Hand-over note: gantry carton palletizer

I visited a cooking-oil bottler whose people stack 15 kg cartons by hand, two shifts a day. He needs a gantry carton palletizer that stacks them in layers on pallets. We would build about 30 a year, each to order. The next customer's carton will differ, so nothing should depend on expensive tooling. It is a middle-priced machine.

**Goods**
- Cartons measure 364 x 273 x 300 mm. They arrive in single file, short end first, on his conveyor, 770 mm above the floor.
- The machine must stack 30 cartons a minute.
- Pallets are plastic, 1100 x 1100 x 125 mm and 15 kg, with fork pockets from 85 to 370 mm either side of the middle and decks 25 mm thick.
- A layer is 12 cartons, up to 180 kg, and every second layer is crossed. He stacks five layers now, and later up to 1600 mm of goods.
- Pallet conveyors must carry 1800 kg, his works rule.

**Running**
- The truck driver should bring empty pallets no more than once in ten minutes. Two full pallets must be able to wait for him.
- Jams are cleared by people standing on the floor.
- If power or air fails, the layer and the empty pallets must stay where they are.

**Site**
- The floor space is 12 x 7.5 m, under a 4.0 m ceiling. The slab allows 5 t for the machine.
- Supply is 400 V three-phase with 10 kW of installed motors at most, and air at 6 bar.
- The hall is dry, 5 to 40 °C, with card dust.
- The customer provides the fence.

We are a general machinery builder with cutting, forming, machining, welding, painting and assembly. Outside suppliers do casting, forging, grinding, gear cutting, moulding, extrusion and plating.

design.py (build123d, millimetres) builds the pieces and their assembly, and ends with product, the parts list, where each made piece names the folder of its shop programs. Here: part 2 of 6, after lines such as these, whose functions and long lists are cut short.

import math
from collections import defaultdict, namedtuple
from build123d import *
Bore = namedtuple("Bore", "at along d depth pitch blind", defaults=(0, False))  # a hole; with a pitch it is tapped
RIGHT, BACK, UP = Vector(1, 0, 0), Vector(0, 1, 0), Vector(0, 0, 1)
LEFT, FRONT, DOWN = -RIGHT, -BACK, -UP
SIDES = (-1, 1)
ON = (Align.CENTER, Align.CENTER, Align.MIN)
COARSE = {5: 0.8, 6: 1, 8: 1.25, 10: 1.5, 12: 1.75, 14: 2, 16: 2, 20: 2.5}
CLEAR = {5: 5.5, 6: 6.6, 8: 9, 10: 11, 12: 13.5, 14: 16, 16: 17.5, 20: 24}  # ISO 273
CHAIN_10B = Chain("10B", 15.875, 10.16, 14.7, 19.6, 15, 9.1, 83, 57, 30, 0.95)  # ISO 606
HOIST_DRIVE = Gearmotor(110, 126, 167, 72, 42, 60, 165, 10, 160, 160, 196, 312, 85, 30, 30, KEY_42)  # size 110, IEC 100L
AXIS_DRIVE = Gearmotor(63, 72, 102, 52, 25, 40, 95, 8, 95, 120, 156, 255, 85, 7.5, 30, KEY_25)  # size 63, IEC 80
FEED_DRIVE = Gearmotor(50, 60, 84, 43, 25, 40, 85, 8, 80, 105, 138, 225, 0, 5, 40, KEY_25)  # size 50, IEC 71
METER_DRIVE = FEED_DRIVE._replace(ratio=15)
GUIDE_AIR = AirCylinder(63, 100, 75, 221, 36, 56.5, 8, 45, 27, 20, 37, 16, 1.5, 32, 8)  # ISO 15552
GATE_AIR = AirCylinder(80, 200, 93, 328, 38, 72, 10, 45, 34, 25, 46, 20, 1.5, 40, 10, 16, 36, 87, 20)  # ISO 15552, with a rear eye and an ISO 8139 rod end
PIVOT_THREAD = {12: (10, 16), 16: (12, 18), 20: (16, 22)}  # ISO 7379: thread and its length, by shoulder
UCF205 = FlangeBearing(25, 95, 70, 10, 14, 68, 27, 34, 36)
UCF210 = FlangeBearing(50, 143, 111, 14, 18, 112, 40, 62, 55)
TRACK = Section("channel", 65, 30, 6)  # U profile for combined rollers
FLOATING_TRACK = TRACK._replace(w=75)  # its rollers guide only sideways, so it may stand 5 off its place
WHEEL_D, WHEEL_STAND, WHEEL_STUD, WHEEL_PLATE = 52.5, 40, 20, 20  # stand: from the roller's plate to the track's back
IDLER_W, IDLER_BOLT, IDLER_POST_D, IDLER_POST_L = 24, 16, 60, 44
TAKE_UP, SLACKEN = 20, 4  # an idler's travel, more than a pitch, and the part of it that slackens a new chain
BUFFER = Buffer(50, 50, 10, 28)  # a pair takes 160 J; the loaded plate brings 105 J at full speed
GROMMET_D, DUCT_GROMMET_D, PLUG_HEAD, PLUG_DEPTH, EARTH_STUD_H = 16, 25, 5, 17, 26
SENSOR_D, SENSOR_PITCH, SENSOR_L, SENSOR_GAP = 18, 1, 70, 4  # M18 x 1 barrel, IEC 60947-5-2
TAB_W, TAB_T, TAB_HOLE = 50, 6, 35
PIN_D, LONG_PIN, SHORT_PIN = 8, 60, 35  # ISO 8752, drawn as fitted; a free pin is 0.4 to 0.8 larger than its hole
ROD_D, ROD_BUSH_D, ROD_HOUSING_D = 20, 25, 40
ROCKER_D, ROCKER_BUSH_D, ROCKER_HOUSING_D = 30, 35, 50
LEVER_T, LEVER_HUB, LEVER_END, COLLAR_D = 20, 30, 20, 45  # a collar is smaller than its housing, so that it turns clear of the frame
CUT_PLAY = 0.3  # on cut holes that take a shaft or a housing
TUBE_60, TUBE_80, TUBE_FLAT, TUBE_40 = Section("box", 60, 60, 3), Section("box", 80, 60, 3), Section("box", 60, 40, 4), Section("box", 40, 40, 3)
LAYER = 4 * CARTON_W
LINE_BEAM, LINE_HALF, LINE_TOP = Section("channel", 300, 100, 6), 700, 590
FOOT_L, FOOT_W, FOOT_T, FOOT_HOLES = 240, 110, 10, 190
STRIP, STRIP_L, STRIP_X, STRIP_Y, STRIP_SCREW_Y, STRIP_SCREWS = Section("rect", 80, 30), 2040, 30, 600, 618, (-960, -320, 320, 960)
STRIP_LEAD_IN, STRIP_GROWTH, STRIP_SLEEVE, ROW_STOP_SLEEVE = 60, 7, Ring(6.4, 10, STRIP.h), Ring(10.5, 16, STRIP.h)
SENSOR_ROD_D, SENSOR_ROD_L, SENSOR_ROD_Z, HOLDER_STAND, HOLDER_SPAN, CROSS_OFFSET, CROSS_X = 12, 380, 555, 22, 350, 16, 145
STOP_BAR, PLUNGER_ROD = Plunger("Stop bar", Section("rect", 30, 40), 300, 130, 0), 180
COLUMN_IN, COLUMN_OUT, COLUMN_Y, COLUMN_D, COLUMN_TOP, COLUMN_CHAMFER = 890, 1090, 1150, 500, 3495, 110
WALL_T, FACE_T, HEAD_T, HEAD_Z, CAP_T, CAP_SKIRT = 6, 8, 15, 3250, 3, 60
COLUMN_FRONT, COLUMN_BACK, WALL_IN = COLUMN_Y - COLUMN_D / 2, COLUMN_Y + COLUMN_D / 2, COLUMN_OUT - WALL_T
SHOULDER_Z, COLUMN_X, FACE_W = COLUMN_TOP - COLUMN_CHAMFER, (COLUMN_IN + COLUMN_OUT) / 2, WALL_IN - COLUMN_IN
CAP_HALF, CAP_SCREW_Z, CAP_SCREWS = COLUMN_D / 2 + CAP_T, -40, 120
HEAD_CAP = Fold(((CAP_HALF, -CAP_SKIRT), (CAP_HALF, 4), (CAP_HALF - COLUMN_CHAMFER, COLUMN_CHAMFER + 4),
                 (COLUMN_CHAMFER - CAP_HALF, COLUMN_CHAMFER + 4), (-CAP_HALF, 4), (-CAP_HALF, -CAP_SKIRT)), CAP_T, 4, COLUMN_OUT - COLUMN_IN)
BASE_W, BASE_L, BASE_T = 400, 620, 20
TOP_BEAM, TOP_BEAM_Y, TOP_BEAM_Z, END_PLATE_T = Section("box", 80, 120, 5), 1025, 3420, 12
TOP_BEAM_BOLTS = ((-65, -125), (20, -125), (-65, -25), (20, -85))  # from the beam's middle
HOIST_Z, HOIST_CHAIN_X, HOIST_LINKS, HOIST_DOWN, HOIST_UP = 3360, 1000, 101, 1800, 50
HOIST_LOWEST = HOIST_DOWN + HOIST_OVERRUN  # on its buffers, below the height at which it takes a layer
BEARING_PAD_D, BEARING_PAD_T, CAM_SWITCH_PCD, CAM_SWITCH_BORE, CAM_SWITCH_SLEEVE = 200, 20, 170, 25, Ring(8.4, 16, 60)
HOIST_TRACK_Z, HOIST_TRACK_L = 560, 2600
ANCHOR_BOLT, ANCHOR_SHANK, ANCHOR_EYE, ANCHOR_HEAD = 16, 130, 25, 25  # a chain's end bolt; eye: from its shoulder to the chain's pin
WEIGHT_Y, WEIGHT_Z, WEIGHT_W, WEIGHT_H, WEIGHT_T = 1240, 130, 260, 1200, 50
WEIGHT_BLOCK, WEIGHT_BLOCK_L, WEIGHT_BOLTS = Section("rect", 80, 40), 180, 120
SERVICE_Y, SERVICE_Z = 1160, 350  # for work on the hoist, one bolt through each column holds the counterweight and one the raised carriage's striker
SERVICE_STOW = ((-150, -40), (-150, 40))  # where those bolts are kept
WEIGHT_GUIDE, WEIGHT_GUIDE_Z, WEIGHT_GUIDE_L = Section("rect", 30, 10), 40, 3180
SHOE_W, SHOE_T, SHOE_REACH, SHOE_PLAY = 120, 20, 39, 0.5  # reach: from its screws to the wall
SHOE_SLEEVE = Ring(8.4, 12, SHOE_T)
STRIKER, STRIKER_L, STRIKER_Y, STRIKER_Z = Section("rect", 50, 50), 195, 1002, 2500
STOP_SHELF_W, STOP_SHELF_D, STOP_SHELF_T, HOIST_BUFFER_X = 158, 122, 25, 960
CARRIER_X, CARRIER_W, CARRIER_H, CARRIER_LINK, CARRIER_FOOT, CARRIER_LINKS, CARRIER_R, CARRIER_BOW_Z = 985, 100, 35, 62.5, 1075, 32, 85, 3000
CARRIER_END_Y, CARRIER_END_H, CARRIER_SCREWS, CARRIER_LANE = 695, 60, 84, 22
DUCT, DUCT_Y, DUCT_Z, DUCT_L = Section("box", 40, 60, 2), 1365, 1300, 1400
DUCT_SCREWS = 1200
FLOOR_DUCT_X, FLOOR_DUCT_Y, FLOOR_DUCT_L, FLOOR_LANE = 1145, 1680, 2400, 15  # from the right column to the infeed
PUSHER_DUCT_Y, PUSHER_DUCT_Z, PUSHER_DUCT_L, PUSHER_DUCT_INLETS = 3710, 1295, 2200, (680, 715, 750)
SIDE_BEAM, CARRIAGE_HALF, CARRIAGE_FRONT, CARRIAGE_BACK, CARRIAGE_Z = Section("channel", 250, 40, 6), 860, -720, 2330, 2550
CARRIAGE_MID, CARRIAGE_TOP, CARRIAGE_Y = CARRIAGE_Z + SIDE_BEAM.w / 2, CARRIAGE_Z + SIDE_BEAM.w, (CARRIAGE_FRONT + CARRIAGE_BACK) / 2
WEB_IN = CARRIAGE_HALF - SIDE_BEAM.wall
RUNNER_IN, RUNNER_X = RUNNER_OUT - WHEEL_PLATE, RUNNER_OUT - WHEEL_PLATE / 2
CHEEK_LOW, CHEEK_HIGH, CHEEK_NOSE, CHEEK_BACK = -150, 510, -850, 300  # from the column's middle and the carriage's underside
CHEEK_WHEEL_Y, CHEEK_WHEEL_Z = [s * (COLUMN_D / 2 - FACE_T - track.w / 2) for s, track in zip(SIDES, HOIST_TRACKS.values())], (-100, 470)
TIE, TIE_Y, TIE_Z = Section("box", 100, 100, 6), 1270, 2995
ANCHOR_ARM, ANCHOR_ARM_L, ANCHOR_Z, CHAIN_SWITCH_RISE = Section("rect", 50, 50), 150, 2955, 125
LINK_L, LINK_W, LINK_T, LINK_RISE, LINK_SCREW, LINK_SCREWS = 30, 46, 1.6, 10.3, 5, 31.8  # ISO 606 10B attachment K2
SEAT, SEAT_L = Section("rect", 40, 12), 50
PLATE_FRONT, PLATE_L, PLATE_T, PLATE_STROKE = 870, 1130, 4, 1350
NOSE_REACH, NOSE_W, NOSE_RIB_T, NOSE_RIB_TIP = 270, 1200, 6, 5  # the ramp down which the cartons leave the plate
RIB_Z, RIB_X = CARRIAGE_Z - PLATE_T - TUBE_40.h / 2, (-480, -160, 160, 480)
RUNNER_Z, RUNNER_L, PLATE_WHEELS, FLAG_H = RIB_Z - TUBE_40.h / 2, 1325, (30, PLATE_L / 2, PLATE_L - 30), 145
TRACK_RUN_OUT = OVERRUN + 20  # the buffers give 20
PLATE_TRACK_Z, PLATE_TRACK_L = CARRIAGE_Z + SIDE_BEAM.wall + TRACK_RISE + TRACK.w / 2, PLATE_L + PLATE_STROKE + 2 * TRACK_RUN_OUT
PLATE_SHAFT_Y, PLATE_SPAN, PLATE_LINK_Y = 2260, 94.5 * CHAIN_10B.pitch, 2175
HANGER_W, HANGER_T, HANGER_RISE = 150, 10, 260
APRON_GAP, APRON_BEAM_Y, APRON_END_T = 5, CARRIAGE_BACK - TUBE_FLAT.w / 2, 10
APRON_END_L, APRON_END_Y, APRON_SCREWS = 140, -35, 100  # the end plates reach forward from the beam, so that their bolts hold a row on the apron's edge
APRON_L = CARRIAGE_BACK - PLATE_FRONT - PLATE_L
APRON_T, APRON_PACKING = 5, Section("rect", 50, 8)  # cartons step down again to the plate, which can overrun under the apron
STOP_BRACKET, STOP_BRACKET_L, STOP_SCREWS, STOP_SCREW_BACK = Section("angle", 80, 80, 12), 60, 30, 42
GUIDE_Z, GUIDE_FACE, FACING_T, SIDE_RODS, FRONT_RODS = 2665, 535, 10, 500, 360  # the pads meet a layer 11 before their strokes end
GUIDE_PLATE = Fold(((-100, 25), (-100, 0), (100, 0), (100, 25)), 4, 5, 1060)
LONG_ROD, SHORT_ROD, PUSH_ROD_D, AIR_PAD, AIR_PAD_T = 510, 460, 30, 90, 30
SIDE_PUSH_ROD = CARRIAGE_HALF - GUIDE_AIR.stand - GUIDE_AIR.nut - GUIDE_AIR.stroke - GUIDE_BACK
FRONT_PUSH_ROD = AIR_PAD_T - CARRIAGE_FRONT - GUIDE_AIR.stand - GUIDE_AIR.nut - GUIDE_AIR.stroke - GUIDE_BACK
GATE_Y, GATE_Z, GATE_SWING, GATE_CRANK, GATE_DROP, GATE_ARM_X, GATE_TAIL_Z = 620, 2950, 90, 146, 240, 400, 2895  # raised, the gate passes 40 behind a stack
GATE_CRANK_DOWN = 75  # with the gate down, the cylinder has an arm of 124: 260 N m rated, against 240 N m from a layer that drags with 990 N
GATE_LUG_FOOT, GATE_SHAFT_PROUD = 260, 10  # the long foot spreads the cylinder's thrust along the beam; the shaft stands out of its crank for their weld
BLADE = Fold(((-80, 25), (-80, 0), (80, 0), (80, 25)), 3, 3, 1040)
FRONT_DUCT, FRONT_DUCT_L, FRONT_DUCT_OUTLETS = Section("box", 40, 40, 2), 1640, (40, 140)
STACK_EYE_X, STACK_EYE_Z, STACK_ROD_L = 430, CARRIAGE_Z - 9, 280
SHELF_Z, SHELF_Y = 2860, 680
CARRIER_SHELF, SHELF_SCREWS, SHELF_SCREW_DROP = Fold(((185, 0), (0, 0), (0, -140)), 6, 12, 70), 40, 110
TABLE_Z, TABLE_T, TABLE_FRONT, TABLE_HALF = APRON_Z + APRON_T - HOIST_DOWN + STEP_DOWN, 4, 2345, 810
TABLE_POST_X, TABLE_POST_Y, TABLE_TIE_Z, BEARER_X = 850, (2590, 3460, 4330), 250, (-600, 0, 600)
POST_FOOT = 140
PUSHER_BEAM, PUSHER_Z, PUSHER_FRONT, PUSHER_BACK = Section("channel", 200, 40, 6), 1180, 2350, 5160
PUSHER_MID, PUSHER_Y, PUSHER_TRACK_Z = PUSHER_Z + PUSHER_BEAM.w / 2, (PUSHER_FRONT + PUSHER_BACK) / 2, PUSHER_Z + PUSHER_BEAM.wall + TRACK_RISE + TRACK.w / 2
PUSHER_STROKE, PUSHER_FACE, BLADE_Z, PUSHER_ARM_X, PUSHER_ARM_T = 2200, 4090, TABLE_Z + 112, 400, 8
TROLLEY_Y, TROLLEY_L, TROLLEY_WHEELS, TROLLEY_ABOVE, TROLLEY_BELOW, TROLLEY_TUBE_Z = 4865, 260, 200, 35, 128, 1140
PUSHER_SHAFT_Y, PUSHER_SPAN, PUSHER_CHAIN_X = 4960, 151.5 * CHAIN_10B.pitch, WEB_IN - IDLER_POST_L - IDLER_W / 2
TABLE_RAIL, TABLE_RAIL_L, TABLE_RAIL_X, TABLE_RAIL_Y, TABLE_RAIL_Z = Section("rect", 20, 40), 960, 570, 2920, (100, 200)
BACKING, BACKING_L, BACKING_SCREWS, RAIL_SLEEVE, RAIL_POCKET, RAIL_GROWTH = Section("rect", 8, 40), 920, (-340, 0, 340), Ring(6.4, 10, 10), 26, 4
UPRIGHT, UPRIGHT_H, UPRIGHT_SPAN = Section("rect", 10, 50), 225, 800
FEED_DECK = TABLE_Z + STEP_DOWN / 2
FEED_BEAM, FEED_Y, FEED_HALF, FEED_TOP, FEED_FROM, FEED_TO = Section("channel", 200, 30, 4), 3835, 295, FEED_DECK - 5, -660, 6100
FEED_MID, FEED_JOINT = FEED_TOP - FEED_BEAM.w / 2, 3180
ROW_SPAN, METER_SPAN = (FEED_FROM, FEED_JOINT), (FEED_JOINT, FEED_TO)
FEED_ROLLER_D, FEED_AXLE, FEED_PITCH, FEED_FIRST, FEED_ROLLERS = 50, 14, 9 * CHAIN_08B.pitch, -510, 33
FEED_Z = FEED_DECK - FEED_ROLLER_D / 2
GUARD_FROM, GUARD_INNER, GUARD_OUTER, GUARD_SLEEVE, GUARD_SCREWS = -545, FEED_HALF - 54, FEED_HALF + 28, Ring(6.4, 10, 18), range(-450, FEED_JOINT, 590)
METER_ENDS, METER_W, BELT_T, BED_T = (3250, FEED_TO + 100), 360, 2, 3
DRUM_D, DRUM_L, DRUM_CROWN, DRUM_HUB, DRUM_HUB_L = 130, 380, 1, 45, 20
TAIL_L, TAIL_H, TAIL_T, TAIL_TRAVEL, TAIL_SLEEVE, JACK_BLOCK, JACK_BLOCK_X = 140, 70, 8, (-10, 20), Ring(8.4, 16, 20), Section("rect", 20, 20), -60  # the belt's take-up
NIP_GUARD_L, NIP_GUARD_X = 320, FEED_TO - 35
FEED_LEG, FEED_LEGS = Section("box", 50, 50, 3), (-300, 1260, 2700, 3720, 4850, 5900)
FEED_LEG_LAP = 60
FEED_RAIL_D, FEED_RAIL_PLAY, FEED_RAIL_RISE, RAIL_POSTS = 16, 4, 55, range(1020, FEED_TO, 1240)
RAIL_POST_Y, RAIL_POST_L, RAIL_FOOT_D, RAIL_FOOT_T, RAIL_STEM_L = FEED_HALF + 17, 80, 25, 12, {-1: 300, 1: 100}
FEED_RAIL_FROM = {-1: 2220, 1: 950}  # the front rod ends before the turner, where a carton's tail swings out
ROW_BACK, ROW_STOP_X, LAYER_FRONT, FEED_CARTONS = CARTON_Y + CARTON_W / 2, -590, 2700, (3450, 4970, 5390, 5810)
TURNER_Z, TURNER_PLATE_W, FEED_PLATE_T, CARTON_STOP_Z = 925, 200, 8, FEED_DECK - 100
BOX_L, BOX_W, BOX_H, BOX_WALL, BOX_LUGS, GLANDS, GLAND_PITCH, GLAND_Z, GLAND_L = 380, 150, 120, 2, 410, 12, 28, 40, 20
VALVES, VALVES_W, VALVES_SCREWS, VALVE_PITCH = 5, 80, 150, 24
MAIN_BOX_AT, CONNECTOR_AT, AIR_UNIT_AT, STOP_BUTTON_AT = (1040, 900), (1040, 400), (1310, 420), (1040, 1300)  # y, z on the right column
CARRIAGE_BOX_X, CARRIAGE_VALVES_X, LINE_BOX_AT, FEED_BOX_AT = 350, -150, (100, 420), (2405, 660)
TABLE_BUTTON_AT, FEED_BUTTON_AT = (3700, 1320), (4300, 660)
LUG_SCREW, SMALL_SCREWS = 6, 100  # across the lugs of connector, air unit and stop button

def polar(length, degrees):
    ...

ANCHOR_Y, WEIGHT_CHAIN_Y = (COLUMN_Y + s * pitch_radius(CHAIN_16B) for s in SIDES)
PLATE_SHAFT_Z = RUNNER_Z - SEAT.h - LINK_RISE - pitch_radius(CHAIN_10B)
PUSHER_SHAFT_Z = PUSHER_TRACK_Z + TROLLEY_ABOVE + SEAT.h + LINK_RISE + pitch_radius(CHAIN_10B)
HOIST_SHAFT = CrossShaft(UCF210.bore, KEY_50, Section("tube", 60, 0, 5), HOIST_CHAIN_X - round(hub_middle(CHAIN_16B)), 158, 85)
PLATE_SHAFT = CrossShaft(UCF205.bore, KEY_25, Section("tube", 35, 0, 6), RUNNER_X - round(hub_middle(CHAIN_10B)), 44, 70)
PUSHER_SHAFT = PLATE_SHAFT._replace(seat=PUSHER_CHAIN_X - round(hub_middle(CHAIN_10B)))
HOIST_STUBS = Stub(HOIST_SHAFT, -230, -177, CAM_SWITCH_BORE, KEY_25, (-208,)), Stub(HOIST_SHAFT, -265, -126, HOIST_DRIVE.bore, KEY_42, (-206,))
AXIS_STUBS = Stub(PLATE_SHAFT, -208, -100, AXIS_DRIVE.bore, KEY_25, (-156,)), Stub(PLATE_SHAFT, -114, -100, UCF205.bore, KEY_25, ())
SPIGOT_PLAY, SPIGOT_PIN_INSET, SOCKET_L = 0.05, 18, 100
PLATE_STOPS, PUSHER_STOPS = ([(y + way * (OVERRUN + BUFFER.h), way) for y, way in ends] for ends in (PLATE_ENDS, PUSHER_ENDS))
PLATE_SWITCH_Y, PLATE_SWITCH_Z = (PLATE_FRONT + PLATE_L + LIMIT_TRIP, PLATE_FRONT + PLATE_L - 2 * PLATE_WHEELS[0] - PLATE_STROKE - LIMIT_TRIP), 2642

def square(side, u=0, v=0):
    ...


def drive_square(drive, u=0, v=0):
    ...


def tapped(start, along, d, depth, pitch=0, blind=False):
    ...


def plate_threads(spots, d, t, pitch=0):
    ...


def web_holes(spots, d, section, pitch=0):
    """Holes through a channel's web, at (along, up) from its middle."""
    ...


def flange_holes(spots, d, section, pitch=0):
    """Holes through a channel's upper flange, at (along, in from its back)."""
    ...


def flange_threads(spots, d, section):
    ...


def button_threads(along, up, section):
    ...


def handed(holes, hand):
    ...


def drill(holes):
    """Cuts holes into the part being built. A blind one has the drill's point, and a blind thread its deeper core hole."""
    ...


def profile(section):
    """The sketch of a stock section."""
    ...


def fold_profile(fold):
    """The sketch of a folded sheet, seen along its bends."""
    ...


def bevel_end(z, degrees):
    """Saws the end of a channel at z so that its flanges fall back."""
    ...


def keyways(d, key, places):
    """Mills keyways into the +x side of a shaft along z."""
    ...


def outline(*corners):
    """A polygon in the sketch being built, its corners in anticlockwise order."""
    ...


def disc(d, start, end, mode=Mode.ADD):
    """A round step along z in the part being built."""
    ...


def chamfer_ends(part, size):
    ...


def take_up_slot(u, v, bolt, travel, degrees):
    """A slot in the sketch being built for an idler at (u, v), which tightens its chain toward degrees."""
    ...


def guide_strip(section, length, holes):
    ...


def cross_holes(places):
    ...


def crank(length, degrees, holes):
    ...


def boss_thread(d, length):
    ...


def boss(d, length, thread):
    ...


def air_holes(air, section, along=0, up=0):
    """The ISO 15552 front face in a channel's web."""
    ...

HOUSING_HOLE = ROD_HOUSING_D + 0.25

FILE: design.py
# ---- Portal and hoist
def column_outline(bottom, half):
    """A column plate with its chamfered head, about the hoist shaft."""
    top, nose = COLUMN_TOP - HOIST_Z, COLUMN_D / 2 - COLUMN_CHAMFER
    outline((-half, bottom - HOIST_Z), (half, bottom - HOIST_Z), (half, top - half + nose), (nose, top), (-nose, top), (-half, top - half + nose))


RIGHT_WALL_SCREWS = [*[(MAIN_BOX_AT[0], MAIN_BOX_AT[1] + s * BOX_LUGS / 2) for s in SIDES],
                     *[(y + s * SMALL_SCREWS / 2, z) for y, z in (CONNECTOR_AT, AIR_UNIT_AT, STOP_BUTTON_AT) for s in SIDES]]
RIGHT_WALL_HOLES = (plate_threads([(y - COLUMN_Y, z - HOIST_Z) for y, z in RIGHT_WALL_SCREWS], LUG_SCREW, WALL_T)
                    + plate_threads([(DUCT_Y - COLUMN_Y, DUCT_Z + (DUCT_L + s * DUCT_SCREWS) / 2 - HOIST_Z) for s in SIDES], 6, WALL_T))


def column_wall(gearbox_screws):
    with BuildPart() as wall:
        with BuildSketch():
            column_outline(BASE_T, COLUMN_D / 2)
            Circle(UCF210.bore / 2 + 8, mode=Mode.SUBTRACT)
            with Locations((STRIKER_Y - COLUMN_Y, STRIKER_Z - HOIST_Z), *[(SERVICE_Y - COLUMN_Y, WEIGHT_Z + SERVICE_Z + rise - HOIST_Z) for rise in (0, HOIST_LOWEST)]):
                Circle(CLEAR[20] / 2, mode=Mode.SUBTRACT)
            for spot in gearbox_screws:
                with Locations(spot):
                    Circle(CLEAR[10] / 2, mode=Mode.SUBTRACT)
        extrude(amount=WALL_T)
    return wall.part


def make_left_column_wall():
    return column_wall(())


def make_right_column_wall():
    blank = column_wall(drive_square(HOIST_DRIVE))
    with BuildPart() as wall:
        add(blank)
        drill(RIGHT_WALL_HOLES)
    return wall.part


FACE_HOLES = plate_threads([(COLUMN_X - COLUMN_IN + s * CAP_SCREWS / 2, SHOULDER_Z + CAP_SCREW_Z - BASE_T) for s in SIDES], 6, FACE_T)
CARRIER_FACE_HOLES = FACE_HOLES + plate_threads([(CARRIER_X - COLUMN_IN + s * CARRIER_SCREWS / 2, CARRIER_FOOT - 20 - BASE_T) for s in SIDES], 6, FACE_T)


def column_face(holes):
    # The column is welded from plates, as the brake is too short to fold it
    with BuildPart() as face:
        Box(FACE_W, SHOULDER_Z - BASE_T, FACE_T, align=Align.MIN)
        drill(holes)
    return face.part


def make_column_face():
    return column_face(FACE_HOLES)


def make_carrier_column_face():
    return column_face(CARRIER_FACE_HOLES)


HEAD_PLATE_HOLES = (plate_threads(square(UCF210.square), UCF210.screw, HEAD_T)
                    + plate_threads([(TOP_BEAM_Y - COLUMN_Y + u, TOP_BEAM_Z - HOIST_Z + v) for u, v in TOP_BEAM_BOLTS], 12, HEAD_T))


def make_column_head_plate():
    with BuildPart() as plate:
        with BuildSketch():
            column_outline(HEAD_Z, COLUMN_D / 2 - FACE_T)
            Circle(UCF210.bore / 2 + 8, mode=Mode.SUBTRACT)
        extrude(amount=HEAD_T)
        drill(HEAD_PLATE_HOLES)
    return plate.part


CAM_SWITCH_SCREWS = [polar(CAM_SWITCH_PCD / 2, 90 * k) for k in range(4)]
BEARING_PAD_HOLES = plate_threads(square(UCF210.square), UCF210.screw, BEARING_PAD_T) + plate_threads(CAM_SWITCH_SCREWS, 8, BEARING_PAD_T)


def make_bearing_pad():
    with BuildPart() as pad:
        disc(BEARING_PAD_D, 0, BEARING_PAD_T)
        Hole(UCF210.bore / 2 + 8)
        drill(BEARING_PAD_HOLES)
    return pad.part


HEAD_CAP_HOLES = [Bore((a * CAP_HALF, CAP_SCREW_Z, b * CAP_SCREWS / 2), LEFT * a, 7.5, CAP_T) for a in SIDES for b in SIDES]


def make_column_cap():
    with BuildPart() as cap:
        extrude(fold_profile(HEAD_CAP), HEAD_CAP.width / 2, both=True)
        drill(HEAD_CAP_HOLES)
    return cap.part


BASE_HOLES = plate_threads(SERVICE_STOW, 20, BASE_T)


def make_column_base_plate():
    with BuildPart() as base:
        with BuildSketch():
            RectangleRounded(BASE_W, BASE_L, 15)
            with GridLocations(BASE_W - 90, BASE_L - 90, 2, 2):
                Circle(CLEAR[20] / 2, mode=Mode.SUBTRACT)  # M20 floor anchors
        extrude(amount=BASE_T)
        drill(BASE_HOLES)
    return base.part


def hoist_track(section):
    with BuildPart() as track:
        extrude(profile(section), HOIST_TRACK_L)
    return track.part


def make_hoist_track():
    return hoist_track(TRACK)


def make_floating_hoist_track():
    return hoist_track(FLOATING_TRACK)


def make_counterweight_guide():
    with BuildPart() as guide:
        extrude(profile(WEIGHT_GUIDE), WEIGHT_GUIDE_L)
    return guide.part


STOP_SHELF_HOLES = plate_threads([(WALL_IN - HOIST_BUFFER_X, STRIKER_Y - COLUMN_FRONT - FACE_T)], BUFFER.stud, STOP_SHELF_T)


def make_hoist_stop_shelf():
    """Welded into the column's corner, along two edges."""
    with BuildPart() as shelf:
        with BuildSketch():
            outline((12, 0), (STOP_SHELF_W, 0), (STOP_SHELF_W, STOP_SHELF_D), (0, STOP_SHELF_D), (0, 12))
        extrude(amount=STOP_SHELF_T)
        drill(STOP_SHELF_HOLES)
    return shelf.part


STRIKER_HOLES = [tapped((0, 0, STRIKER_L), DOWN, 20, 40, blind=True)]


def make_hoist_striker():
    """It meets the buffers, and its end takes the service bolt that locks the raised carriage to the column."""
    with BuildPart() as bar:
        extrude(profile(STRIKER), STRIKER_L)
        drill(STRIKER_HOLES)
    return bar.part


def make_top_beam():
    with BuildPart() as beam:
        extrude(profile(TOP_BEAM), COLUMN_IN - END_PLATE_T, both=True)
    return beam.part


def make_top_beam_flange():
    with BuildPart() as flange:
        with BuildSketch():
            outline((-90, -150), (50, -150), (50, 70), (-45, 70), (-90, 0))
            with Locations(*TOP_BEAM_BOLTS):
                Circle(CLEAR[12] / 2, mode=Mode.SUBTRACT)
            Circle(8, mode=Mode.SUBTRACT)  # vent for welding
        extrude(amount=END_PLATE_T)
    return flange.part


def spigot_holes(shaft, d):
    """Two cross pins, square to each other, hold a stub in its torque tube. Their holes are reamed through both."""
    return [Bore((*polar(d / 2, angle), shaft.shoulder + z), -Vector(polar(1, angle)), PIN_D, d) for angle, z in ((-45, SPIGOT_PIN_INSET), (45, shaft.spigot - SPIGOT_PIN_INSET))]


def torque_tube_holes(shaft):
    mouths = [(x, -s * y, s * (shaft.seat - z)) for s in SIDES for (x, y, z), *_ in spigot_holes(shaft, shaft.tube.w)]
    return [Bore(mouth, -Vector(mouth[:2]).normalized(), PIN_D, shaft.tube.w) for mouth in mouths]


def spigot_seats(shaft):
    """Both ends of a torque tube are reamed to the size of its stubs."""
    return [Bore((0, 0, s * (shaft.seat - shaft.shoulder)), DOWN * s, shaft.d, shaft.spigot + 3, blind=True) for s in SIDES]


def torque_tube(shaft):
    # A cross shaft is a tube on two keyed stubs, as the mill is too short for it whole
    with BuildPart() as tube:
        extrude(profile(shaft.tube), shaft.seat - shaft.shoulder, both=True)
        drill(spigot_seats(shaft) + torque_tube_holes(shaft))
    return tube.part


def keyed_stub(stub):
    shaft, d = stub.shaft, stub.shaft.d
    with BuildPart() as part:
        disc(stub.tip, stub.end, stub.step)
        disc(d, stub.step, shaft.shoulder - 1)
        disc(d - SPIGOT_PLAY, shaft.shoulder - 1, shaft.shoulder + shaft.spigot)
        chamfer_ends(part, 1)
        keyways(d, shaft.key, [0])
        if stub.keys:
            keyways(stub.tip, stub.key, stub.keys)
        drill(spigot_holes(shaft, d))
    return part.part


def make_hoist_torque_tube():
    with BuildPart() as tube:
        extrude(profile(HOIST_SHAFT.tube), HOIST_SHAFT.seat - HOIST_SHAFT.shoulder - SOCKET_L, both=True)
    return tube.part


SOCKET_HOLES = spigot_holes(HOIST_SHAFT, HOIST_SHAFT.tube.w)


def make_hoist_tube_socket():
    """Bored for a stub, and butt welded to the torque tube in V-blocks."""
    with BuildPart() as socket:
        disc(HOIST_SHAFT.tube.w, HOIST_SHAFT.shoulder, HOIST_SHAFT.shoulder + SOCKET_L)
        disc(HOIST_SHAFT.d, HOIST_SHAFT.shoulder, HOIST_SHAFT.shoulder + SOCKET_L, Mode.SUBTRACT)
        chamfer_ends(socket, 1)
        drill(SOCKET_HOLES)
    return socket.part


def make_hoist_left_stub():
    return keyed_stub(HOIST_STUBS[0])


def make_hoist_right_stub():
    return keyed_stub(HOIST_STUBS[1])


def make_axis_left_stub():
    return keyed_stub(AXIS_STUBS[0])


def make_axis_right_stub():
    return keyed_stub(AXIS_STUBS[1])


WEIGHT_BLOCK_Z = (WEIGHT_BLOCK.w / 2, WEIGHT_H - WEIGHT_BLOCK.w / 2)
WEIGHT_BOLT_SPOTS = [(WEIGHT_CHAIN_Y - WEIGHT_Y + s * WEIGHT_BOLTS / 2, z) for z in WEIGHT_BLOCK_Z for s in SIDES]
SHOE_SCREWS, REAR_SHOE_Y = WEIGHT_BLOCK.h + WEIGHT_T, COLUMN_BACK - FACE_T - SHOE_REACH


def shoe_threads(places):
    return [tapped((u, v, WEIGHT_T / 2), way, 8, 18, blind=True) for u in places for v, way in ((0, BACK), (WEIGHT_H, FRONT))]


INNER_WEIGHT_HOLES = [Bore((u, v, WEIGHT_T), DOWN, CLEAR[16], WEIGHT_T) for u, v in WEIGHT_BOLT_SPOTS] + shoe_threads([REAR_SHOE_Y - WEIGHT_Y])
OUTER_WEIGHT_HOLES = (plate_threads(WEIGHT_BOLT_SPOTS, 16, WEIGHT_T) + plate_threads([(SERVICE_Y - WEIGHT_Y, SERVICE_Z)], 20, WEIGHT_T)
                      + shoe_threads([REAR_SHOE_Y - WEIGHT_Y, -SHOE_SCREWS / 2, SHOE_SCREWS / 2]))


def weight_slab(holes):
    with BuildPart() as slab:
        Box(WEIGHT_W, WEIGHT_H, WEIGHT_T, align=(Align.CENTER, Align.MIN, Align.MIN))
        drill(holes)
    return slab.part


def make_inner_counterweight():
    return weight_slab(INNER_WEIGHT_HOLES)


def make_outer_counterweight():
    return weight_slab(OUTER_WEIGHT_HOLES)


WEIGHT_BLOCK_HOLES = [Bore((0, WEIGHT_BLOCK.w / 2, WEIGHT_BLOCK.h / 2), FRONT, CLEAR[ANCHOR_BOLT], WEIGHT_BLOCK.w),
                      *[Bore((s * WEIGHT_BOLTS / 2, 0, WEIGHT_BLOCK.h), DOWN, CLEAR[16], WEIGHT_BLOCK.h) for s in SIDES]]


def make_counterweight_anchor():
    """Two lie between the slabs. The upper one holds the chain's end bolt."""
    with BuildPart() as block:
        Box(WEIGHT_BLOCK_L, WEIGHT_BLOCK.w, WEIGHT_BLOCK.h, align=ON)
        drill(WEIGHT_BLOCK_HOLES)
    return block.part


SHOE_HOLES = [Bore((s * SHOE_SCREWS / 2, 0, SHOE_T), DOWN, SHOE_SLEEVE.d + 0.2, SHOE_T) for s in SIDES]


def make_counterweight_shoe():
    with BuildPart() as shoe:
        with BuildSketch():
            with Locations((0, SHOE_REACH - 2)):
                RectangleRounded(SHOE_W, SHOE_REACH + 15, 4, align=(Align.CENTER, Align.MAX))
            with Locations((0, SHOE_REACH)):
                Rectangle(WEIGHT_GUIDE.w + 2 * SHOE_PLAY, 2 * (WEIGHT_GUIDE.h + SHOE_PLAY), mode=Mode.SUBTRACT)
        extrude(amount=SHOE_T)
        drill(SHOE_HOLES)
    return shoe.part


TAB_HOLES, CHAIN_TAB_HOLES = (plate_threads([(reach, 0)], SENSOR_D, TAB_T, SENSOR_PITCH) for reach in (TAB_HOLE, CHAIN_SWITCH_RISE))


def sensor_tab(holes):
    with BuildPart() as tab:
        with BuildSketch() as blank:
            Rectangle(holes[0].at[0] + TAB_W / 2, TAB_W, align=(Align.MIN, Align.CENTER))
            fillet(blank.vertices().group_by(Axis.X)[-1], 10)
        extrude(amount=TAB_T)
        drill(holes)
    return tab.part


def make_sensor_tab():
    return sensor_tab(TAB_HOLES)


def make_chain_switch_tab():
    return sensor_tab(CHAIN_TAB_HOLES)


def duct_holes(section):
    """Screw holes in the -x wall, and holes for the key opposite."""
    return [Bore((a * section.w / 2, 0, b * DUCT_SCREWS / 2), LEFT * a, d, section.wall) for a, d in ((-1, CLEAR[6]), (1, 13)) for b in SIDES]


def grommet_holes(section, places):
    return [Bore((0, section.h / 2, z), FRONT, DUCT_GROMMET_D, section.wall) for z in places]


PUSHER_DUCT_HOLES = duct_holes(DUCT) + grommet_holes(DUCT, PUSHER_DUCT_INLETS)


def cable_duct(length, holes):
    with BuildPart() as duct:
        extrude(profile(DUCT), length / 2, both=True)
        drill(holes)
    return duct.part


def make_column_duct():
    return cable_duct(DUCT_L, duct_holes(DUCT))


def make_floor_duct():
    return cable_duct(FLOOR_DUCT_L, duct_holes(DUCT))


def make_pusher_duct():
    return cable_duct(PUSHER_DUCT_L, PUSHER_DUCT_HOLES)


# ---- Carriage
def guide_holes(middle, rods):
    up = GUIDE_Z - CARRIAGE_MID
    return air_holes(GUIDE_AIR, SIDE_BEAM, middle, up) + web_holes([(middle + s * rods, up) for s in SIDES], HOUSING_HOLE, SIDE_BEAM)


def side_beam_holes(side):
    holes = guide_holes(-CARRIAGE_Y, SIDE_RODS)
    holes += web_holes([(y + way * STOP_SCREW_BACK - CARRIAGE_Y, PLATE_TRACK_Z + s * STOP_SCREWS / 2 - CARRIAGE_MID) for y, way in PLATE_STOPS for s in SIDES], CLEAR[8], SIDE_BEAM)
    if side > 0:
        holes += web_holes([(y - CARRIAGE_Y, PLATE_SWITCH_Z - CARRIAGE_MID) for y in PLATE_SWITCH_Y], SENSOR_D, SIDE_BEAM, SENSOR_PITCH)
        holes += web_holes([(SHELF_Y + s * SHELF_SCREWS / 2 - CARRIAGE_Y, SHELF_Z - SHELF_SCREW_DROP - CARRIAGE_MID) for s in SIDES], LUG_SCREW, SIDE_BEAM, COARSE[LUG_SCREW])
    return handed(holes, -side)


def side_beam(side):
    half = (CARRIAGE_BACK - CARRIAGE_FRONT) / 2
    with BuildPart() as beam:
        extrude(profile(SIDE_BEAM), half, both=True)
        bevel_end(side * half, 45)
        drill(side_beam_holes(side))
    return beam.part


def make_carriage_left_beam():
    return side_beam(-1)


def make_carriage_right_beam():
    return side_beam(1)


FRONT_BEAM_HOLES = handed(guide_holes(0, FRONT_RODS) + web_holes([(STACK_EYE_X, GUIDE_Z - CARRIAGE_MID)], LUG_SCREW, SIDE_BEAM, COARSE[LUG_SCREW])
                          + flange_threads([(s * DUCT_SCREWS / 2, SIDE_BEAM.h / 2) for s in SIDES], 6, SIDE_BEAM), -1)


def make_carriage_front_beam():
    with BuildPart() as beam:
        extrude(profile(SIDE_BEAM), CARRIAGE_HALF, both=True)
        for s in SIDES:
            bevel_end(s * CARRIAGE_HALF, 45)
        drill(FRONT_BEAM_HOLES)
    return beam.part


def stud_holes(spots):
    """Reamed holes for the studs of track rollers."""
    return [Bore((u, v, WHEEL_PLATE), DOWN, WHEEL_STUD, WHEEL_PLATE) for u, v in spots]


CHEEK_WHEELS = [(y, z) for y in CHEEK_WHEEL_Y for z in CHEEK_WHEEL_Z]
CHEEK_HOLES = stud_holes(CHEEK_WHEELS)


def make_carriage_cheek():
    front, line = -COLUMN_D / 2 - 10, LINE_HALF - COLUMN_Y  # its nose clears the pallet line with the hoist on its buffers
    with BuildPart() as cheek:
        with BuildSketch() as blank:
            outline((CHEEK_NOSE, 0), (line - 10, -70), (line + 15, CHEEK_LOW), (CHEEK_BACK, CHEEK_LOW), (CHEEK_BACK, CHEEK_HIGH), (front, CHEEK_HIGH),
                    (front, SIDE_BEAM.w - 20), (front - 170, 60), (CHEEK_NOSE, 60))
            fillet(blank.vertices(), 15)
            with Locations((80, 150)):
                RectangleRounded(190, 420, 40, mode=Mode.SUBTRACT)  # to save weight
            take_up_slot(PLATE_SHAFT_Y - PLATE_SPAN - COLUMN_Y, PLATE_SHAFT_Z - CARRIAGE_Z, IDLER_BOLT, TAKE_UP, 180)
        extrude(amount=WHEEL_PLATE)
        drill(CHEEK_HOLES)
    return cheek.part


TIE_HOLES = [tapped((0, TIE.h / 2, x + s * span / 2), FRONT, LUG_SCREW, TIE.wall) for x, span in ((CARRIAGE_BOX_X, BOX_LUGS), (CARRIAGE_VALVES_X, VALVES_SCREWS)) for s in SIDES]


def make_carriage_tie():
    with BuildPart() as tie:
        extrude(profile(TIE), CARRIAGE_HALF, both=True)
        drill(TIE_HOLES)
    return tie.part


ANCHOR_HOLES = [Bore((0, ANCHOR_ARM.h / 2, HOIST_CHAIN_X - CARRIAGE_HALF - WHEEL_PLATE), FRONT, CLEAR[ANCHOR_BOLT], ANCHOR_ARM.h)]


def make_hoist_anchor_arm():
    with BuildPart() as arm:
        extrude(profile(ANCHOR_ARM), ANCHOR_ARM_L)
        drill(ANCHOR_HOLES)
    return arm.part


LINK_SPOTS = [(a * LINK_SCREWS / 2, b * CHAIN_10B.pitch / 2) for a in SIDES for b in SIDES]
SEAT_HOLES = plate_threads(LINK_SPOTS, LINK_SCREW, SEAT.h)


def make_anchor_seat():
    with BuildPart() as seat:
        Box(SEAT_L, SEAT.w, SEAT.h, align=ON)
        drill(SEAT_HOLES)
    return seat.part


def make_plate_track():
    with BuildPart() as track:
        extrude(profile(TRACK), PLATE_TRACK_L / 2, both=True)
    return track.part


IDLER_POST_HOLES = boss_thread(IDLER_BOLT, IDLER_POST_L)


def make_idler_post():
    return boss(IDLER_POST_D, IDLER_POST_L, IDLER_POST_HOLES)


APRON_BOLTS = [(APRON_BEAM_Y + APRON_END_Y + s * APRON_SCREWS / 2 - PLATE_SHAFT_Y, RIB_Z - PLATE_SHAFT_Z) for s in SIDES]
BEARING_HANGER_HOLES = plate_threads(square(UCF205.square), UCF205.screw, HANGER_T)
DRIVE_HANGER_HOLES = [Bore((u, v, HANGER_T), DOWN, CLEAR[AXIS_DRIVE.screw], HANGER_T) for u, v in drive_square(AXIS_DRIVE)]


def hanger(holes):
    with BuildPart() as plate:
        with BuildSketch():
            with Locations((0, HANGER_RISE)):
                RectangleRounded(HANGER_W, HANGER_RISE + 65, 15, align=(Align.CENTER, Align.MAX))
            Circle(UCF205.bore / 2 + 8, mode=Mode.SUBTRACT)
            with Locations(*APRON_BOLTS):
                Circle(CLEAR[10] / 2, mode=Mode.SUBTRACT)
        extrude(amount=HANGER_T)
        drill(holes)
    return plate.part


def make_bearing_hanger():
    return hanger(BEARING_HANGER_HOLES)


def make_drive_hanger():
    return hanger(DRIVE_HANGER_HOLES)


def make_apron_beam():
    with BuildPart() as beam:
        extrude(profile(TUBE_FLAT), CARRIAGE_HALF - APRON_END_T, both=True)
    return beam.part


APRON_END_HOLES = plate_threads([(APRON_END_Y + s * APRON_SCREWS / 2, 0) for s in SIDES], 10, APRON_END_T)


def make_apron_end_plate():
    with BuildPart() as plate:
        with BuildSketch():
            with Locations((APRON_END_Y, 0)):
                RectangleRounded(APRON_END_L, TUBE_FLAT.h + 6, 4)
        extrude(amount=APRON_END_T)
        drill(APRON_END_HOLES)
    return plate.part


def make_apron_packing():
    with BuildPart() as packing:
        extrude(profile(APRON_PACKING), RUNNER_IN - 2 * APRON_GAP, both=True)
    return packing.part


def make_apron():
    with BuildPart() as apron:
        with BuildSketch():
            RectangleRounded(2 * (RUNNER_IN - APRON_GAP), APRON_L, 5)
        extrude(amount=APRON_T)
    return apron.part


def make_stripper_plate():
    with BuildPart() as plate:
        Box(2 * RUNNER_IN, PLATE_L, PLATE_T, align=ON)
    return plate.part

def make_plate_nose():
    """It falls 8 degrees to the plate's underside, so that a carton drops only the running clearance and this sheet's thickness."""
    with BuildPart() as nose:
        with BuildSketch() as blank:
            Rectangle(NOSE_W, math.hypot(NOSE_REACH, TUBE_FLAT.h), align=(Align.CENTER, Align.MAX))
            fillet(blank.vertices().group_by(Axis.Y)[0], 20)
        extrude(amount=PLATE_T)
    return nose.part


def make_nose_rib():
    length = NOSE_REACH * (1 - NOSE_RIB_TIP / TUBE_FLAT.h)
    with BuildPart() as rib:
        with BuildSketch():
            outline((0, 0), (0, TUBE_FLAT.h), (-length, NOSE_RIB_TIP), (-length, 0))
        extrude(amount=NOSE_RIB_T)
    return rib.part


def make_plate_cross_tube():
    with BuildPart() as tube:
        extrude(profile(TUBE_FLAT), RUNNER_IN, both=True)
    return tube.part


def make_plate_rib():
    with BuildPart() as rib:
        extrude(profile(TUBE_40), PLATE_L / 2 - TUBE_FLAT.w, both=True)
    return rib.part


RUNNER_HOLES = stud_holes([(u, PLATE_TRACK_Z - RUNNER_Z) for u in PLATE_WHEELS])


def make_plate_runner():
    """A lug for each roller; the last one is taller, as the flag of the end switches."""
    lug = PLATE_TRACK_Z - RUNNER_Z + 30
    with BuildPart() as runner:
        with BuildSketch() as blank:
            Rectangle(RUNNER_L, TUBE_40.h + PLATE_T, align=Align.MIN)
            for u, height in zip(PLATE_WHEELS, (lug, lug, FLAG_H)):
                with Locations((u, 0)):
                    Rectangle(2 * PLATE_WHEELS[0], height, align=(Align.CENTER, Align.MIN))
            fillet(blank.vertices(), 5)
        extrude(amount=WHEEL_PLATE)
        drill(RUNNER_HOLES)
    return runner.part


def make_plate_torque_tube():
    return torque_tube(PLATE_SHAFT)


STOP_BRACKET_HOLES = [tapped((0, WEB_IN - RUNNER_X, 0), RIGHT, BUFFER.stud, STOP_BRACKET.wall),
                      *[tapped((STOP_SCREW_BACK, 0, s * STOP_SCREWS / 2), BACK, 8, STOP_BRACKET.wall) for s in SIDES]]


def make_stop_bracket():
    with BuildPart() as bracket:
        extrude(profile(STOP_BRACKET), STOP_BRACKET_L / 2, both=True)
        drill(STOP_BRACKET_HOLES)
    return bracket.part


GUIDE_SCREWS = (-SIDE_RODS, -FRONT_RODS, 0, FRONT_RODS, SIDE_RODS)
GUIDE_PLATE_HOLES = [Bore((0, 0, z), BACK, CLEAR[10], GUIDE_PLATE.t) for z in GUIDE_SCREWS]


def make_squaring_plate():
    with BuildPart() as plate:
        extrude(fold_profile(GUIDE_PLATE), GUIDE_PLATE.width / 2, both=True)
        drill(GUIDE_PLATE_HOLES)
    return plate.part


def make_squaring_pad():
    with BuildPart() as pad:
        with BuildSketch():
            RectangleRounded(GUIDE_PLATE.width, 185, 5)
            with Locations(*[(u, 0) for u in GUIDE_SCREWS]):
                Circle(14, mode=Mode.SUBTRACT)  # the screws bear on the steel behind
        extrude(amount=FACING_T)
    return pad.part


def rod_holes(length):
    return [tapped((0, 0, 0), UP, 10, 20, blind=True), tapped((0, 0, length), DOWN, 10, 20, blind=True)]


PLUNGER_ROD_HOLES = rod_holes(PLUNGER_ROD)[:1]


def guide_rod(length, holes):
    with BuildPart() as rod:
        disc(ROD_D, 0, length)
        drill(holes)
    return rod.part


def make_long_guide_rod():
    return guide_rod(LONG_ROD, rod_holes(LONG_ROD))


def make_short_guide_rod():
    return guide_rod(SHORT_ROD, rod_holes(SHORT_ROD))


def make_stop_guide_rod():
    return guide_rod(PLUNGER_ROD, PLUNGER_ROD_HOLES)


def piston_thread(length):
    return tapped((0, 0, length), DOWN, GUIDE_AIR.thread, GUIDE_AIR.thread_length - GUIDE_AIR.nut + 3, GUIDE_AIR.pitch, blind=True)


def push_rod_holes(length):
    return [piston_thread(length), tapped((0, 0, 0), UP, 10, 16, blind=True)]


def make_side_push_rod():
    return boss(PUSH_ROD_D, SIDE_PUSH_ROD, push_rod_holes(SIDE_PUSH_ROD))


def make_front_push_rod():
    return boss(PUSH_ROD_D, FRONT_PUSH_ROD, push_rod_holes(FRONT_PUSH_ROD))


def air_face_holes(t):
    """The ISO 15552 front face of a 63 bore cylinder, through a plate."""
    return [Bore((0, 0, t), DOWN, GUIDE_AIR.collar + 0.5, t), *[Bore((u, v, t), DOWN, CLEAR[GUIDE_AIR.screw], t) for u, v in square(GUIDE_AIR.square)]]


def make_cylinder_spacer():
    with BuildPart() as spacer:
        Box(AIR_PAD, AIR_PAD, AIR_PAD_T, align=ON)
        drill(air_face_holes(AIR_PAD_T))
    return spacer.part


def make_gate_lug():
    rise = GATE_Z - CARRIAGE_TOP
    with BuildPart() as lug:
        with BuildSketch():
            Circle(45)
            outline((-GATE_LUG_FOOT / 2, -rise), (GATE_LUG_FOOT / 2, -rise), (45, 0), (-45, 0))
            Circle((ROCKER_HOUSING_D + CUT_PLAY) / 2, mode=Mode.SUBTRACT)
        extrude(amount=HANGER_T)
    return lug.part


TAIL_LUG_HOLES = plate_threads([(0, 0)], PIVOT_THREAD[GATE_AIR.pin][0], LEVER_T)


def make_gate_cylinder_lug():
    drop = GATE_TAIL_Z - CARRIAGE_TOP + 50
    with BuildPart() as lug:
        with BuildSketch():
            with Locations((0, -drop / 2)):
                SlotCenterToCenter(drop, 2 * LEVER_END, rotation=90)
        extrude(amount=LEVER_T)
        drill(TAIL_LUG_HOLES)
    return lug.part


GATE_PINS = (-CARRIAGE_HALF - LEVER_T / 2, -GATE_ARM_X, GATE_ARM_X)
GATE_SHAFT_HOLES = cross_holes(GATE_PINS)
GATE_CRANK_HOLES = plate_threads([(0, GATE_CRANK)], PIVOT_THREAD[GATE_AIR.rod_pin][0], LEVER_T)
GATE_REACH = GATE_Y - LAYER / 2
GATE_ARM_HOLES = [Bore((*polar(LEVER_HUB, GATE_CRANK_DOWN), LEVER_T / 2), (*polar(-1, GATE_CRANK_DOWN), 0), PIN_D, 2 * LEVER_HUB + 5)]


def make_gate_shaft():
    with BuildPart() as shaft:
        disc(ROCKER_D, -CARRIAGE_HALF - LEVER_T, CARRIAGE_HALF + LEVER_T + GATE_SHAFT_PROUD)
        drill(GATE_SHAFT_HOLES)
    return shaft.part


def make_gate_crank():
    return crank(GATE_CRANK, 90, GATE_CRANK_HOLES)


def make_gate_arm():
    seat = BLADE.t - GATE_REACH
    with BuildPart() as arm:
        with BuildSketch():
            Circle(LEVER_HUB)
            outline((0, -20), (GATE_DROP - 95, seat + 27), (GATE_DROP - 70, seat + 27), (GATE_DROP - 60, seat), (GATE_DROP + 50, seat), (GATE_DROP + 50, seat + 15),
                    (GATE_DROP - 70, seat + 60), (0, 20))
            Circle((ROCKER_D + CUT_PLAY) / 2, mode=Mode.SUBTRACT)
        extrude(amount=LEVER_T)
        drill(GATE_ARM_HOLES)
    return arm.part


def make_layer_bar():
    with BuildPart() as bar:
        extrude(fold_profile(BLADE), BLADE.width / 2, both=True)
    return bar.part


FRONT_DUCT_HOLES = duct_holes(FRONT_DUCT) + grommet_holes(FRONT_DUCT, FRONT_DUCT_OUTLETS)


def make_carriage_duct():
    with BuildPart() as duct:
        extrude(profile(FRONT_DUCT), FRONT_DUCT_L / 2, both=True)
        drill(FRONT_DUCT_HOLES)
    return duct.part


def make_stack_eye_rod():
    with BuildPart() as rod:
        Cylinder(SENSOR_ROD_D / 2, STACK_ROD_L)
    return rod.part


SHELF_HOLES = [*[Bore((0, -SHELF_SCREW_DROP, s * SHELF_SCREWS / 2), RIGHT, CLEAR[LUG_SCREW], CARRIER_SHELF.t) for s in SIDES],
               *[Bore((CARRIER_X - CARRIAGE_HALF + s * CARRIER_SCREWS / 2, 0, SHELF_Y - CARRIER_END_Y), FRONT, CLEAR[6], CARRIER_SHELF.t) for s in SIDES],
               *[Bore((CARRIER_X - CARRIAGE_HALF + k * CARRIER_LANE, 0, SHELF_Y - CARRIER_END_Y), FRONT, GROMMET_D, CARRIER_SHELF.t) for k in (-1, 0, 1)]]


def make_carrier_shelf():
    with BuildPart() as shelf:
        extrude(fold_profile(CARRIER_SHELF), CARRIER_SHELF.width / 2, both=True)
        drill(SHELF_HOLES)
    return shelf.part


# ---- Table and pusher
TABLE_BACK = FEED_Y - FEED_HALF - FEED_BEAM.h - 5
BEARER_L = TABLE_BACK - TABLE_FRONT - 20


def make_post_foot_plate():
    with BuildPart() as foot:
        with BuildSketch():
            RectangleRounded(POST_FOOT, POST_FOOT - 40, 8)
            with GridLocations(POST_FOOT - 40, 0, 2, 1):
                Circle(CLEAR[12] / 2, mode=Mode.SUBTRACT)  # M12 floor anchors
        extrude(amount=FOOT_T)
    return foot.part


def make_table_post():
    with BuildPart() as post:
        extrude(profile(TUBE_60), PUSHER_Z - FOOT_T)
    return post.part


def make_table_cross_tube():
    with BuildPart() as tube:
        extrude(profile(TUBE_80), TABLE_POST_X - TUBE_60.w / 2, both=True)
    return tube.part


def make_table_side_tube():
    with BuildPart() as tube:
        extrude(profile(TUBE_60), TABLE_POST_Y[1] - TABLE_POST_Y[0] - TUBE_60.w)
    return tube.part


def make_table_bearer():
    with BuildPart() as bearer:
        extrude(profile(TUBE_60), BEARER_L)
    return bearer.part


def make_table_top():
    with BuildPart() as top:
        with BuildSketch():
            RectangleRounded(2 * TABLE_HALF, TABLE_BACK - TABLE_FRONT, 5)
        extrude(amount=TABLE_T)
    return top.part


def make_table_upright():
    with BuildPart() as upright:
        extrude(profile(UPRIGHT), UPRIGHT_H)
    return upright.part


BACKING_HOLES = [tapped((-BACKING.w / 2, 0, z), RIGHT, 6, BACKING.w) for z in BACKING_SCREWS]


def make_strip_backing_bar():
    with BuildPart() as bar:
        extrude(profile(BACKING), BACKING_L / 2, both=True)
        drill(BACKING_HOLES)
    return bar.part


TABLE_RAIL_HOLES, TABLE_RAIL_POCKETS = ([Bore((-TABLE_RAIL.w / 2, 0, z), RIGHT, d, depth) for z in BACKING_SCREWS]  # wide, as the strip grows with heat
                                        for d, depth in ((RAIL_SLEEVE.d + RAIL_GROWTH, TABLE_RAIL.w), (RAIL_POCKET, TABLE_RAIL.w - RAIL_SLEEVE.t)))


def make_table_guide_strip():
    return guide_strip(TABLE_RAIL, TABLE_RAIL_L, TABLE_RAIL_HOLES + TABLE_RAIL_POCKETS)


def pusher_beam_holes(side):
    shaft = (PUSHER_SHAFT_Y - PUSHER_Y, PUSHER_SHAFT_Z - PUSHER_MID)
    holes = web_holes([shaft], UCF205.bore + 15, PUSHER_BEAM)
    holes += web_holes([(y + way * STOP_SCREW_BACK - PUSHER_Y, PUSHER_TRACK_Z + s * STOP_SCREWS / 2 - PUSHER_MID) for y, way in PUSHER_STOPS for s in SIDES], CLEAR[8], PUSHER_BEAM)
    holes += web_holes([(shaft[0] - PUSHER_SPAN + SLACKEN - TAKE_UP / 2, shaft[1])], IDLER_BOLT + TAKE_UP, PUSHER_BEAM)  # wide, to tension the chain
    if side > 0:
        holes += web_holes(square(UCF205.square, *shaft), CLEAR[UCF205.screw], PUSHER_BEAM)
        holes += web_holes([(PUSHER_DUCT_Y + s * DUCT_SCREWS / 2 - PUSHER_Y, PUSHER_DUCT_Z - PUSHER_MID) for s in SIDES], 6, PUSHER_BEAM, COARSE[6])
    else:
        holes += button_threads(TABLE_BUTTON_AT[0] - PUSHER_Y, TABLE_BUTTON_AT[1] - PUSHER_MID, PUSHER_BEAM)
        holes += web_holes(drive_square(AXIS_DRIVE, *shaft), CLEAR[AXIS_DRIVE.screw], PUSHER_BEAM)
    return handed(holes, -side)


def pusher_beam(side):
    with BuildPart() as beam:
        extrude(profile(PUSHER_BEAM), (PUSHER_BACK - PUSHER_FRONT) / 2, both=True)
        drill(pusher_beam_holes(side))
    return beam.part


def make_pusher_left_beam():
    return pusher_beam(-1)


def make_pusher_right_beam():
    return pusher_beam(1)


def make_pusher_end_tube():
    with BuildPart() as tube:
        extrude(profile(TUBE_60), CARRIAGE_HALF, both=True)
    return tube.part


def make_pusher_track():
    with BuildPart() as track:
        extrude(profile(TRACK), (PUSHER_STROKE + TROLLEY_L) / 2 + TRACK_RUN_OUT, both=True)
    return track.part


def make_pusher_torque_tube():
    return torque_tube(PUSHER_SHAFT)


TROLLEY_HOLES = stud_holes([(s * TROLLEY_WHEELS / 2, 0) for s in SIDES])


def make_trolley_cheek():
    with BuildPart() as cheek:
        with BuildSketch():
            with Locations((0, TROLLEY_ABOVE)):
                RectangleRounded(TROLLEY_L, TROLLEY_ABOVE + TROLLEY_BELOW, 10, align=(Align.CENTER, Align.MAX))
        extrude(amount=WHEEL_PLATE)
        drill(TROLLEY_HOLES)
    return cheek.part


def make_trolley_tube():
    with BuildPart() as tube:
        extrude(profile(TUBE_80), RUNNER_IN, both=True)
    return tube.part


def make_pusher_arm():
    reach, rise = TROLLEY_Y - TUBE_80.w / 2 - PUSHER_FACE - BLADE.t, TROLLEY_TUBE_Z - TUBE_80.h / 2 - BLADE_Z
    with BuildPart() as arm:
        with BuildSketch():
            outline((0, -55), (60, -55), (reach + 70, rise - 60), (reach + 70, rise), (reach, rise), (reach, rise + 50), (reach - 40, rise + 50), (60, 55), (0, 55))
        extrude(amount=PUSHER_ARM_T)
    return arm.part


# ---- Infeed
FEED_AXLES = [(FEED_FIRST + k * FEED_PITCH, FEED_Z) for k in range(FEED_ROLLERS)]
DRUM_AXLE, TAIL_AXLE = ((x, FEED_DECK - BELT_T - d / 2) for x, d in zip(METER_ENDS, (DRUM_D, FEED_ROLLER_D)))
ROW_DRIVE = (FEED_FIRST, FEED_Z - FEED_PITCH)
ROW_STOP_SCREW = FEED_HALF + 17


def feed_beam_holes(span, side):
    mid = sum(span) / 2
    row, drum = ((x - mid, z - FEED_MID) for x, z in (ROW_DRIVE, DRUM_AXLE))
    holes = web_holes([(x - mid, z - FEED_MID) for x, z in FEED_AXLES], CLEAR[8], FEED_BEAM)
    holes += flange_holes([(ROW_STOP_X - mid, ROW_STOP_SCREW - FEED_HALF)], CLEAR[10], FEED_BEAM)
    if side > 0:
        holes += web_holes([row, drum], 40, FEED_BEAM) + web_holes(drive_square(FEED_DRIVE, *row) + drive_square(METER_DRIVE, *drum), CLEAR[FEED_DRIVE.screw], FEED_BEAM)
        holes += flange_threads([(x - mid, RAIL_POST_Y - FEED_HALF) for x in GUARD_SCREWS], 6, FEED_BEAM)
        holes += button_threads(FEED_BUTTON_AT[0] - mid, FEED_BUTTON_AT[1] - FEED_MID, FEED_BEAM)
    else:
        holes += web_holes([drum], 40, FEED_BEAM) + web_holes(square(UCF205.square, *drum), CLEAR[UCF205.screw], FEED_BEAM)
    return handed([hole for hole in holes if span[0] < hole.at[2] + mid < span[1]], -side)


def feed_beam(span, side):
    with BuildPart() as beam:
        extrude(profile(FEED_BEAM), (span[1] - span[0]) / 2, both=True)
        drill(feed_beam_holes(span, side))
    return beam.part


def make_infeed_front_beam():
    return feed_beam(ROW_SPAN, -1)


def make_infeed_rear_beam():
    return feed_beam(ROW_SPAN, 1)


def make_metering_front_beam():
    return feed_beam(METER_SPAN, -1)


def make_metering_rear_beam():
    return feed_beam(METER_SPAN, 1)


def make_infeed_post():
    with BuildPart() as post:
        extrude(profile(FEED_LEG), FEED_TOP - FEED_BEAM.w + FEED_LEG_LAP - FOOT_T)
    return post.part


def make_infeed_tie():
    with BuildPart() as tie:
        extrude(profile(TUBE_40), FEED_HALF - FEED_LEG.w, both=True)
    return tie.part


def make_slider_bed():
    with BuildPart() as bed:
        with BuildSketch():
            RectangleRounded(METER_ENDS[1] - METER_ENDS[0] - 70, 2 * (FEED_HALF + FEED_BEAM.wall), 5)
        extrude(amount=BED_T)
    return bed.part


def make_rail_post():
    with BuildPart() as post:
        disc(RAIL_FOOT_D, 0, RAIL_FOOT_T)
        disc(SENSOR_ROD_D, 0, RAIL_POST_L)
        chamfer_ends(post, 0.5)
    return post.part


def rail_stem(side):
    with BuildPart() as stem:
        disc(SENSOR_ROD_D, 0, RAIL_STEM_L[side])
    return stem.part


def make_front_rail_stem():
    return rail_stem(-1)


def make_rear_rail_stem():
    return rail_stem(1)


def infeed_rod(side):
    with BuildPart() as rod:
        disc(FEED_RAIL_D, 0, FEED_TO - FEED_RAIL_FROM[side])
    return rod.part


def make_infeed_front_rod():
    return infeed_rod(-1)


def make_infeed_rear_rod():
    return infeed_rod(1)


def make_chain_guard():
    """It covers the rollers' sprockets. Its origin is on the line of its screws."""
    with BuildPart() as guard:
        with BuildSketch():
            with Locations((GUARD_FROM, GUARD_INNER - RAIL_POST_Y)):
                RectangleRounded(FEED_JOINT + 10 - GUARD_FROM, GUARD_OUTER - GUARD_INNER, 10, align=Align.MIN)
            for places, d in ((GUARD_SCREWS, CLEAR[6] + 1), (RAIL_POSTS, SENSOR_ROD_D + 4)):
                with Locations(*[(x, 0) for x in places if x < FEED_JOINT]):
                    Circle(d / 2, mode=Mode.SUBTRACT)
        extrude(amount=BED_T)
    return guard.part


def make_tail_plate():
    """Its origin is on the tail roller's axis."""
    with BuildPart() as plate:
        with BuildSketch() as blank:
            with Locations((FEED_TO - METER_ENDS[1], FEED_TOP - TAIL_AXLE[1])):
                Rectangle(TAIL_L, TAIL_H, align=(Align.MIN, Align.MAX))
            fillet(blank.vertices().group_by(Axis.X)[-1], 12)
            with Locations((sum(TAIL_TRAVEL) / 2, 0)):
                SlotCenterToCenter(TAIL_TRAVEL[1] - TAIL_TRAVEL[0], CLEAR[8], mode=Mode.SUBTRACT)
        extrude(amount=TAIL_T)
    return plate.part


def make_nip_guard():
    """Closes the underside where the belt runs onto the tail roller."""
    with BuildPart() as guard:
        Box(NIP_GUARD_L, 2 * FEED_HALF, BED_T, align=ON)
    return guard.part


JACK_BLOCK_HOLES = boss_thread(8, JACK_BLOCK.w)


def make_jack_block():
    with BuildPart() as block:
        extrude(profile(JACK_BLOCK), JACK_BLOCK.w)
        drill(JACK_BLOCK_HOLES)
    return block.part


ROW_STOP_HOLES = [Bore((0, STRIP.h / 2, s * ROW_STOP_SCREW), FRONT, ROW_STOP_SLEEVE.d + 4, STRIP.h) for s in SIDES]  # wide, as the stop grows with heat


def make_row_stop():
    with BuildPart() as stop:
        extrude(profile(STRIP), FEED_HALF + FEED_BEAM.h + 4, both=True)
        drill(ROW_STOP_HOLES)
    return stop.part


def plunger_holes(bar):
    return air_face_holes(FEED_PLATE_T) + [Bore((0, s * bar.rods, FEED_PLATE_T), DOWN, HOUSING_HOLE, FEED_PLATE_T) for s in SIDES]


FEED_VALVES_DROP, TURNER_PLATE_RISE = 280, 115
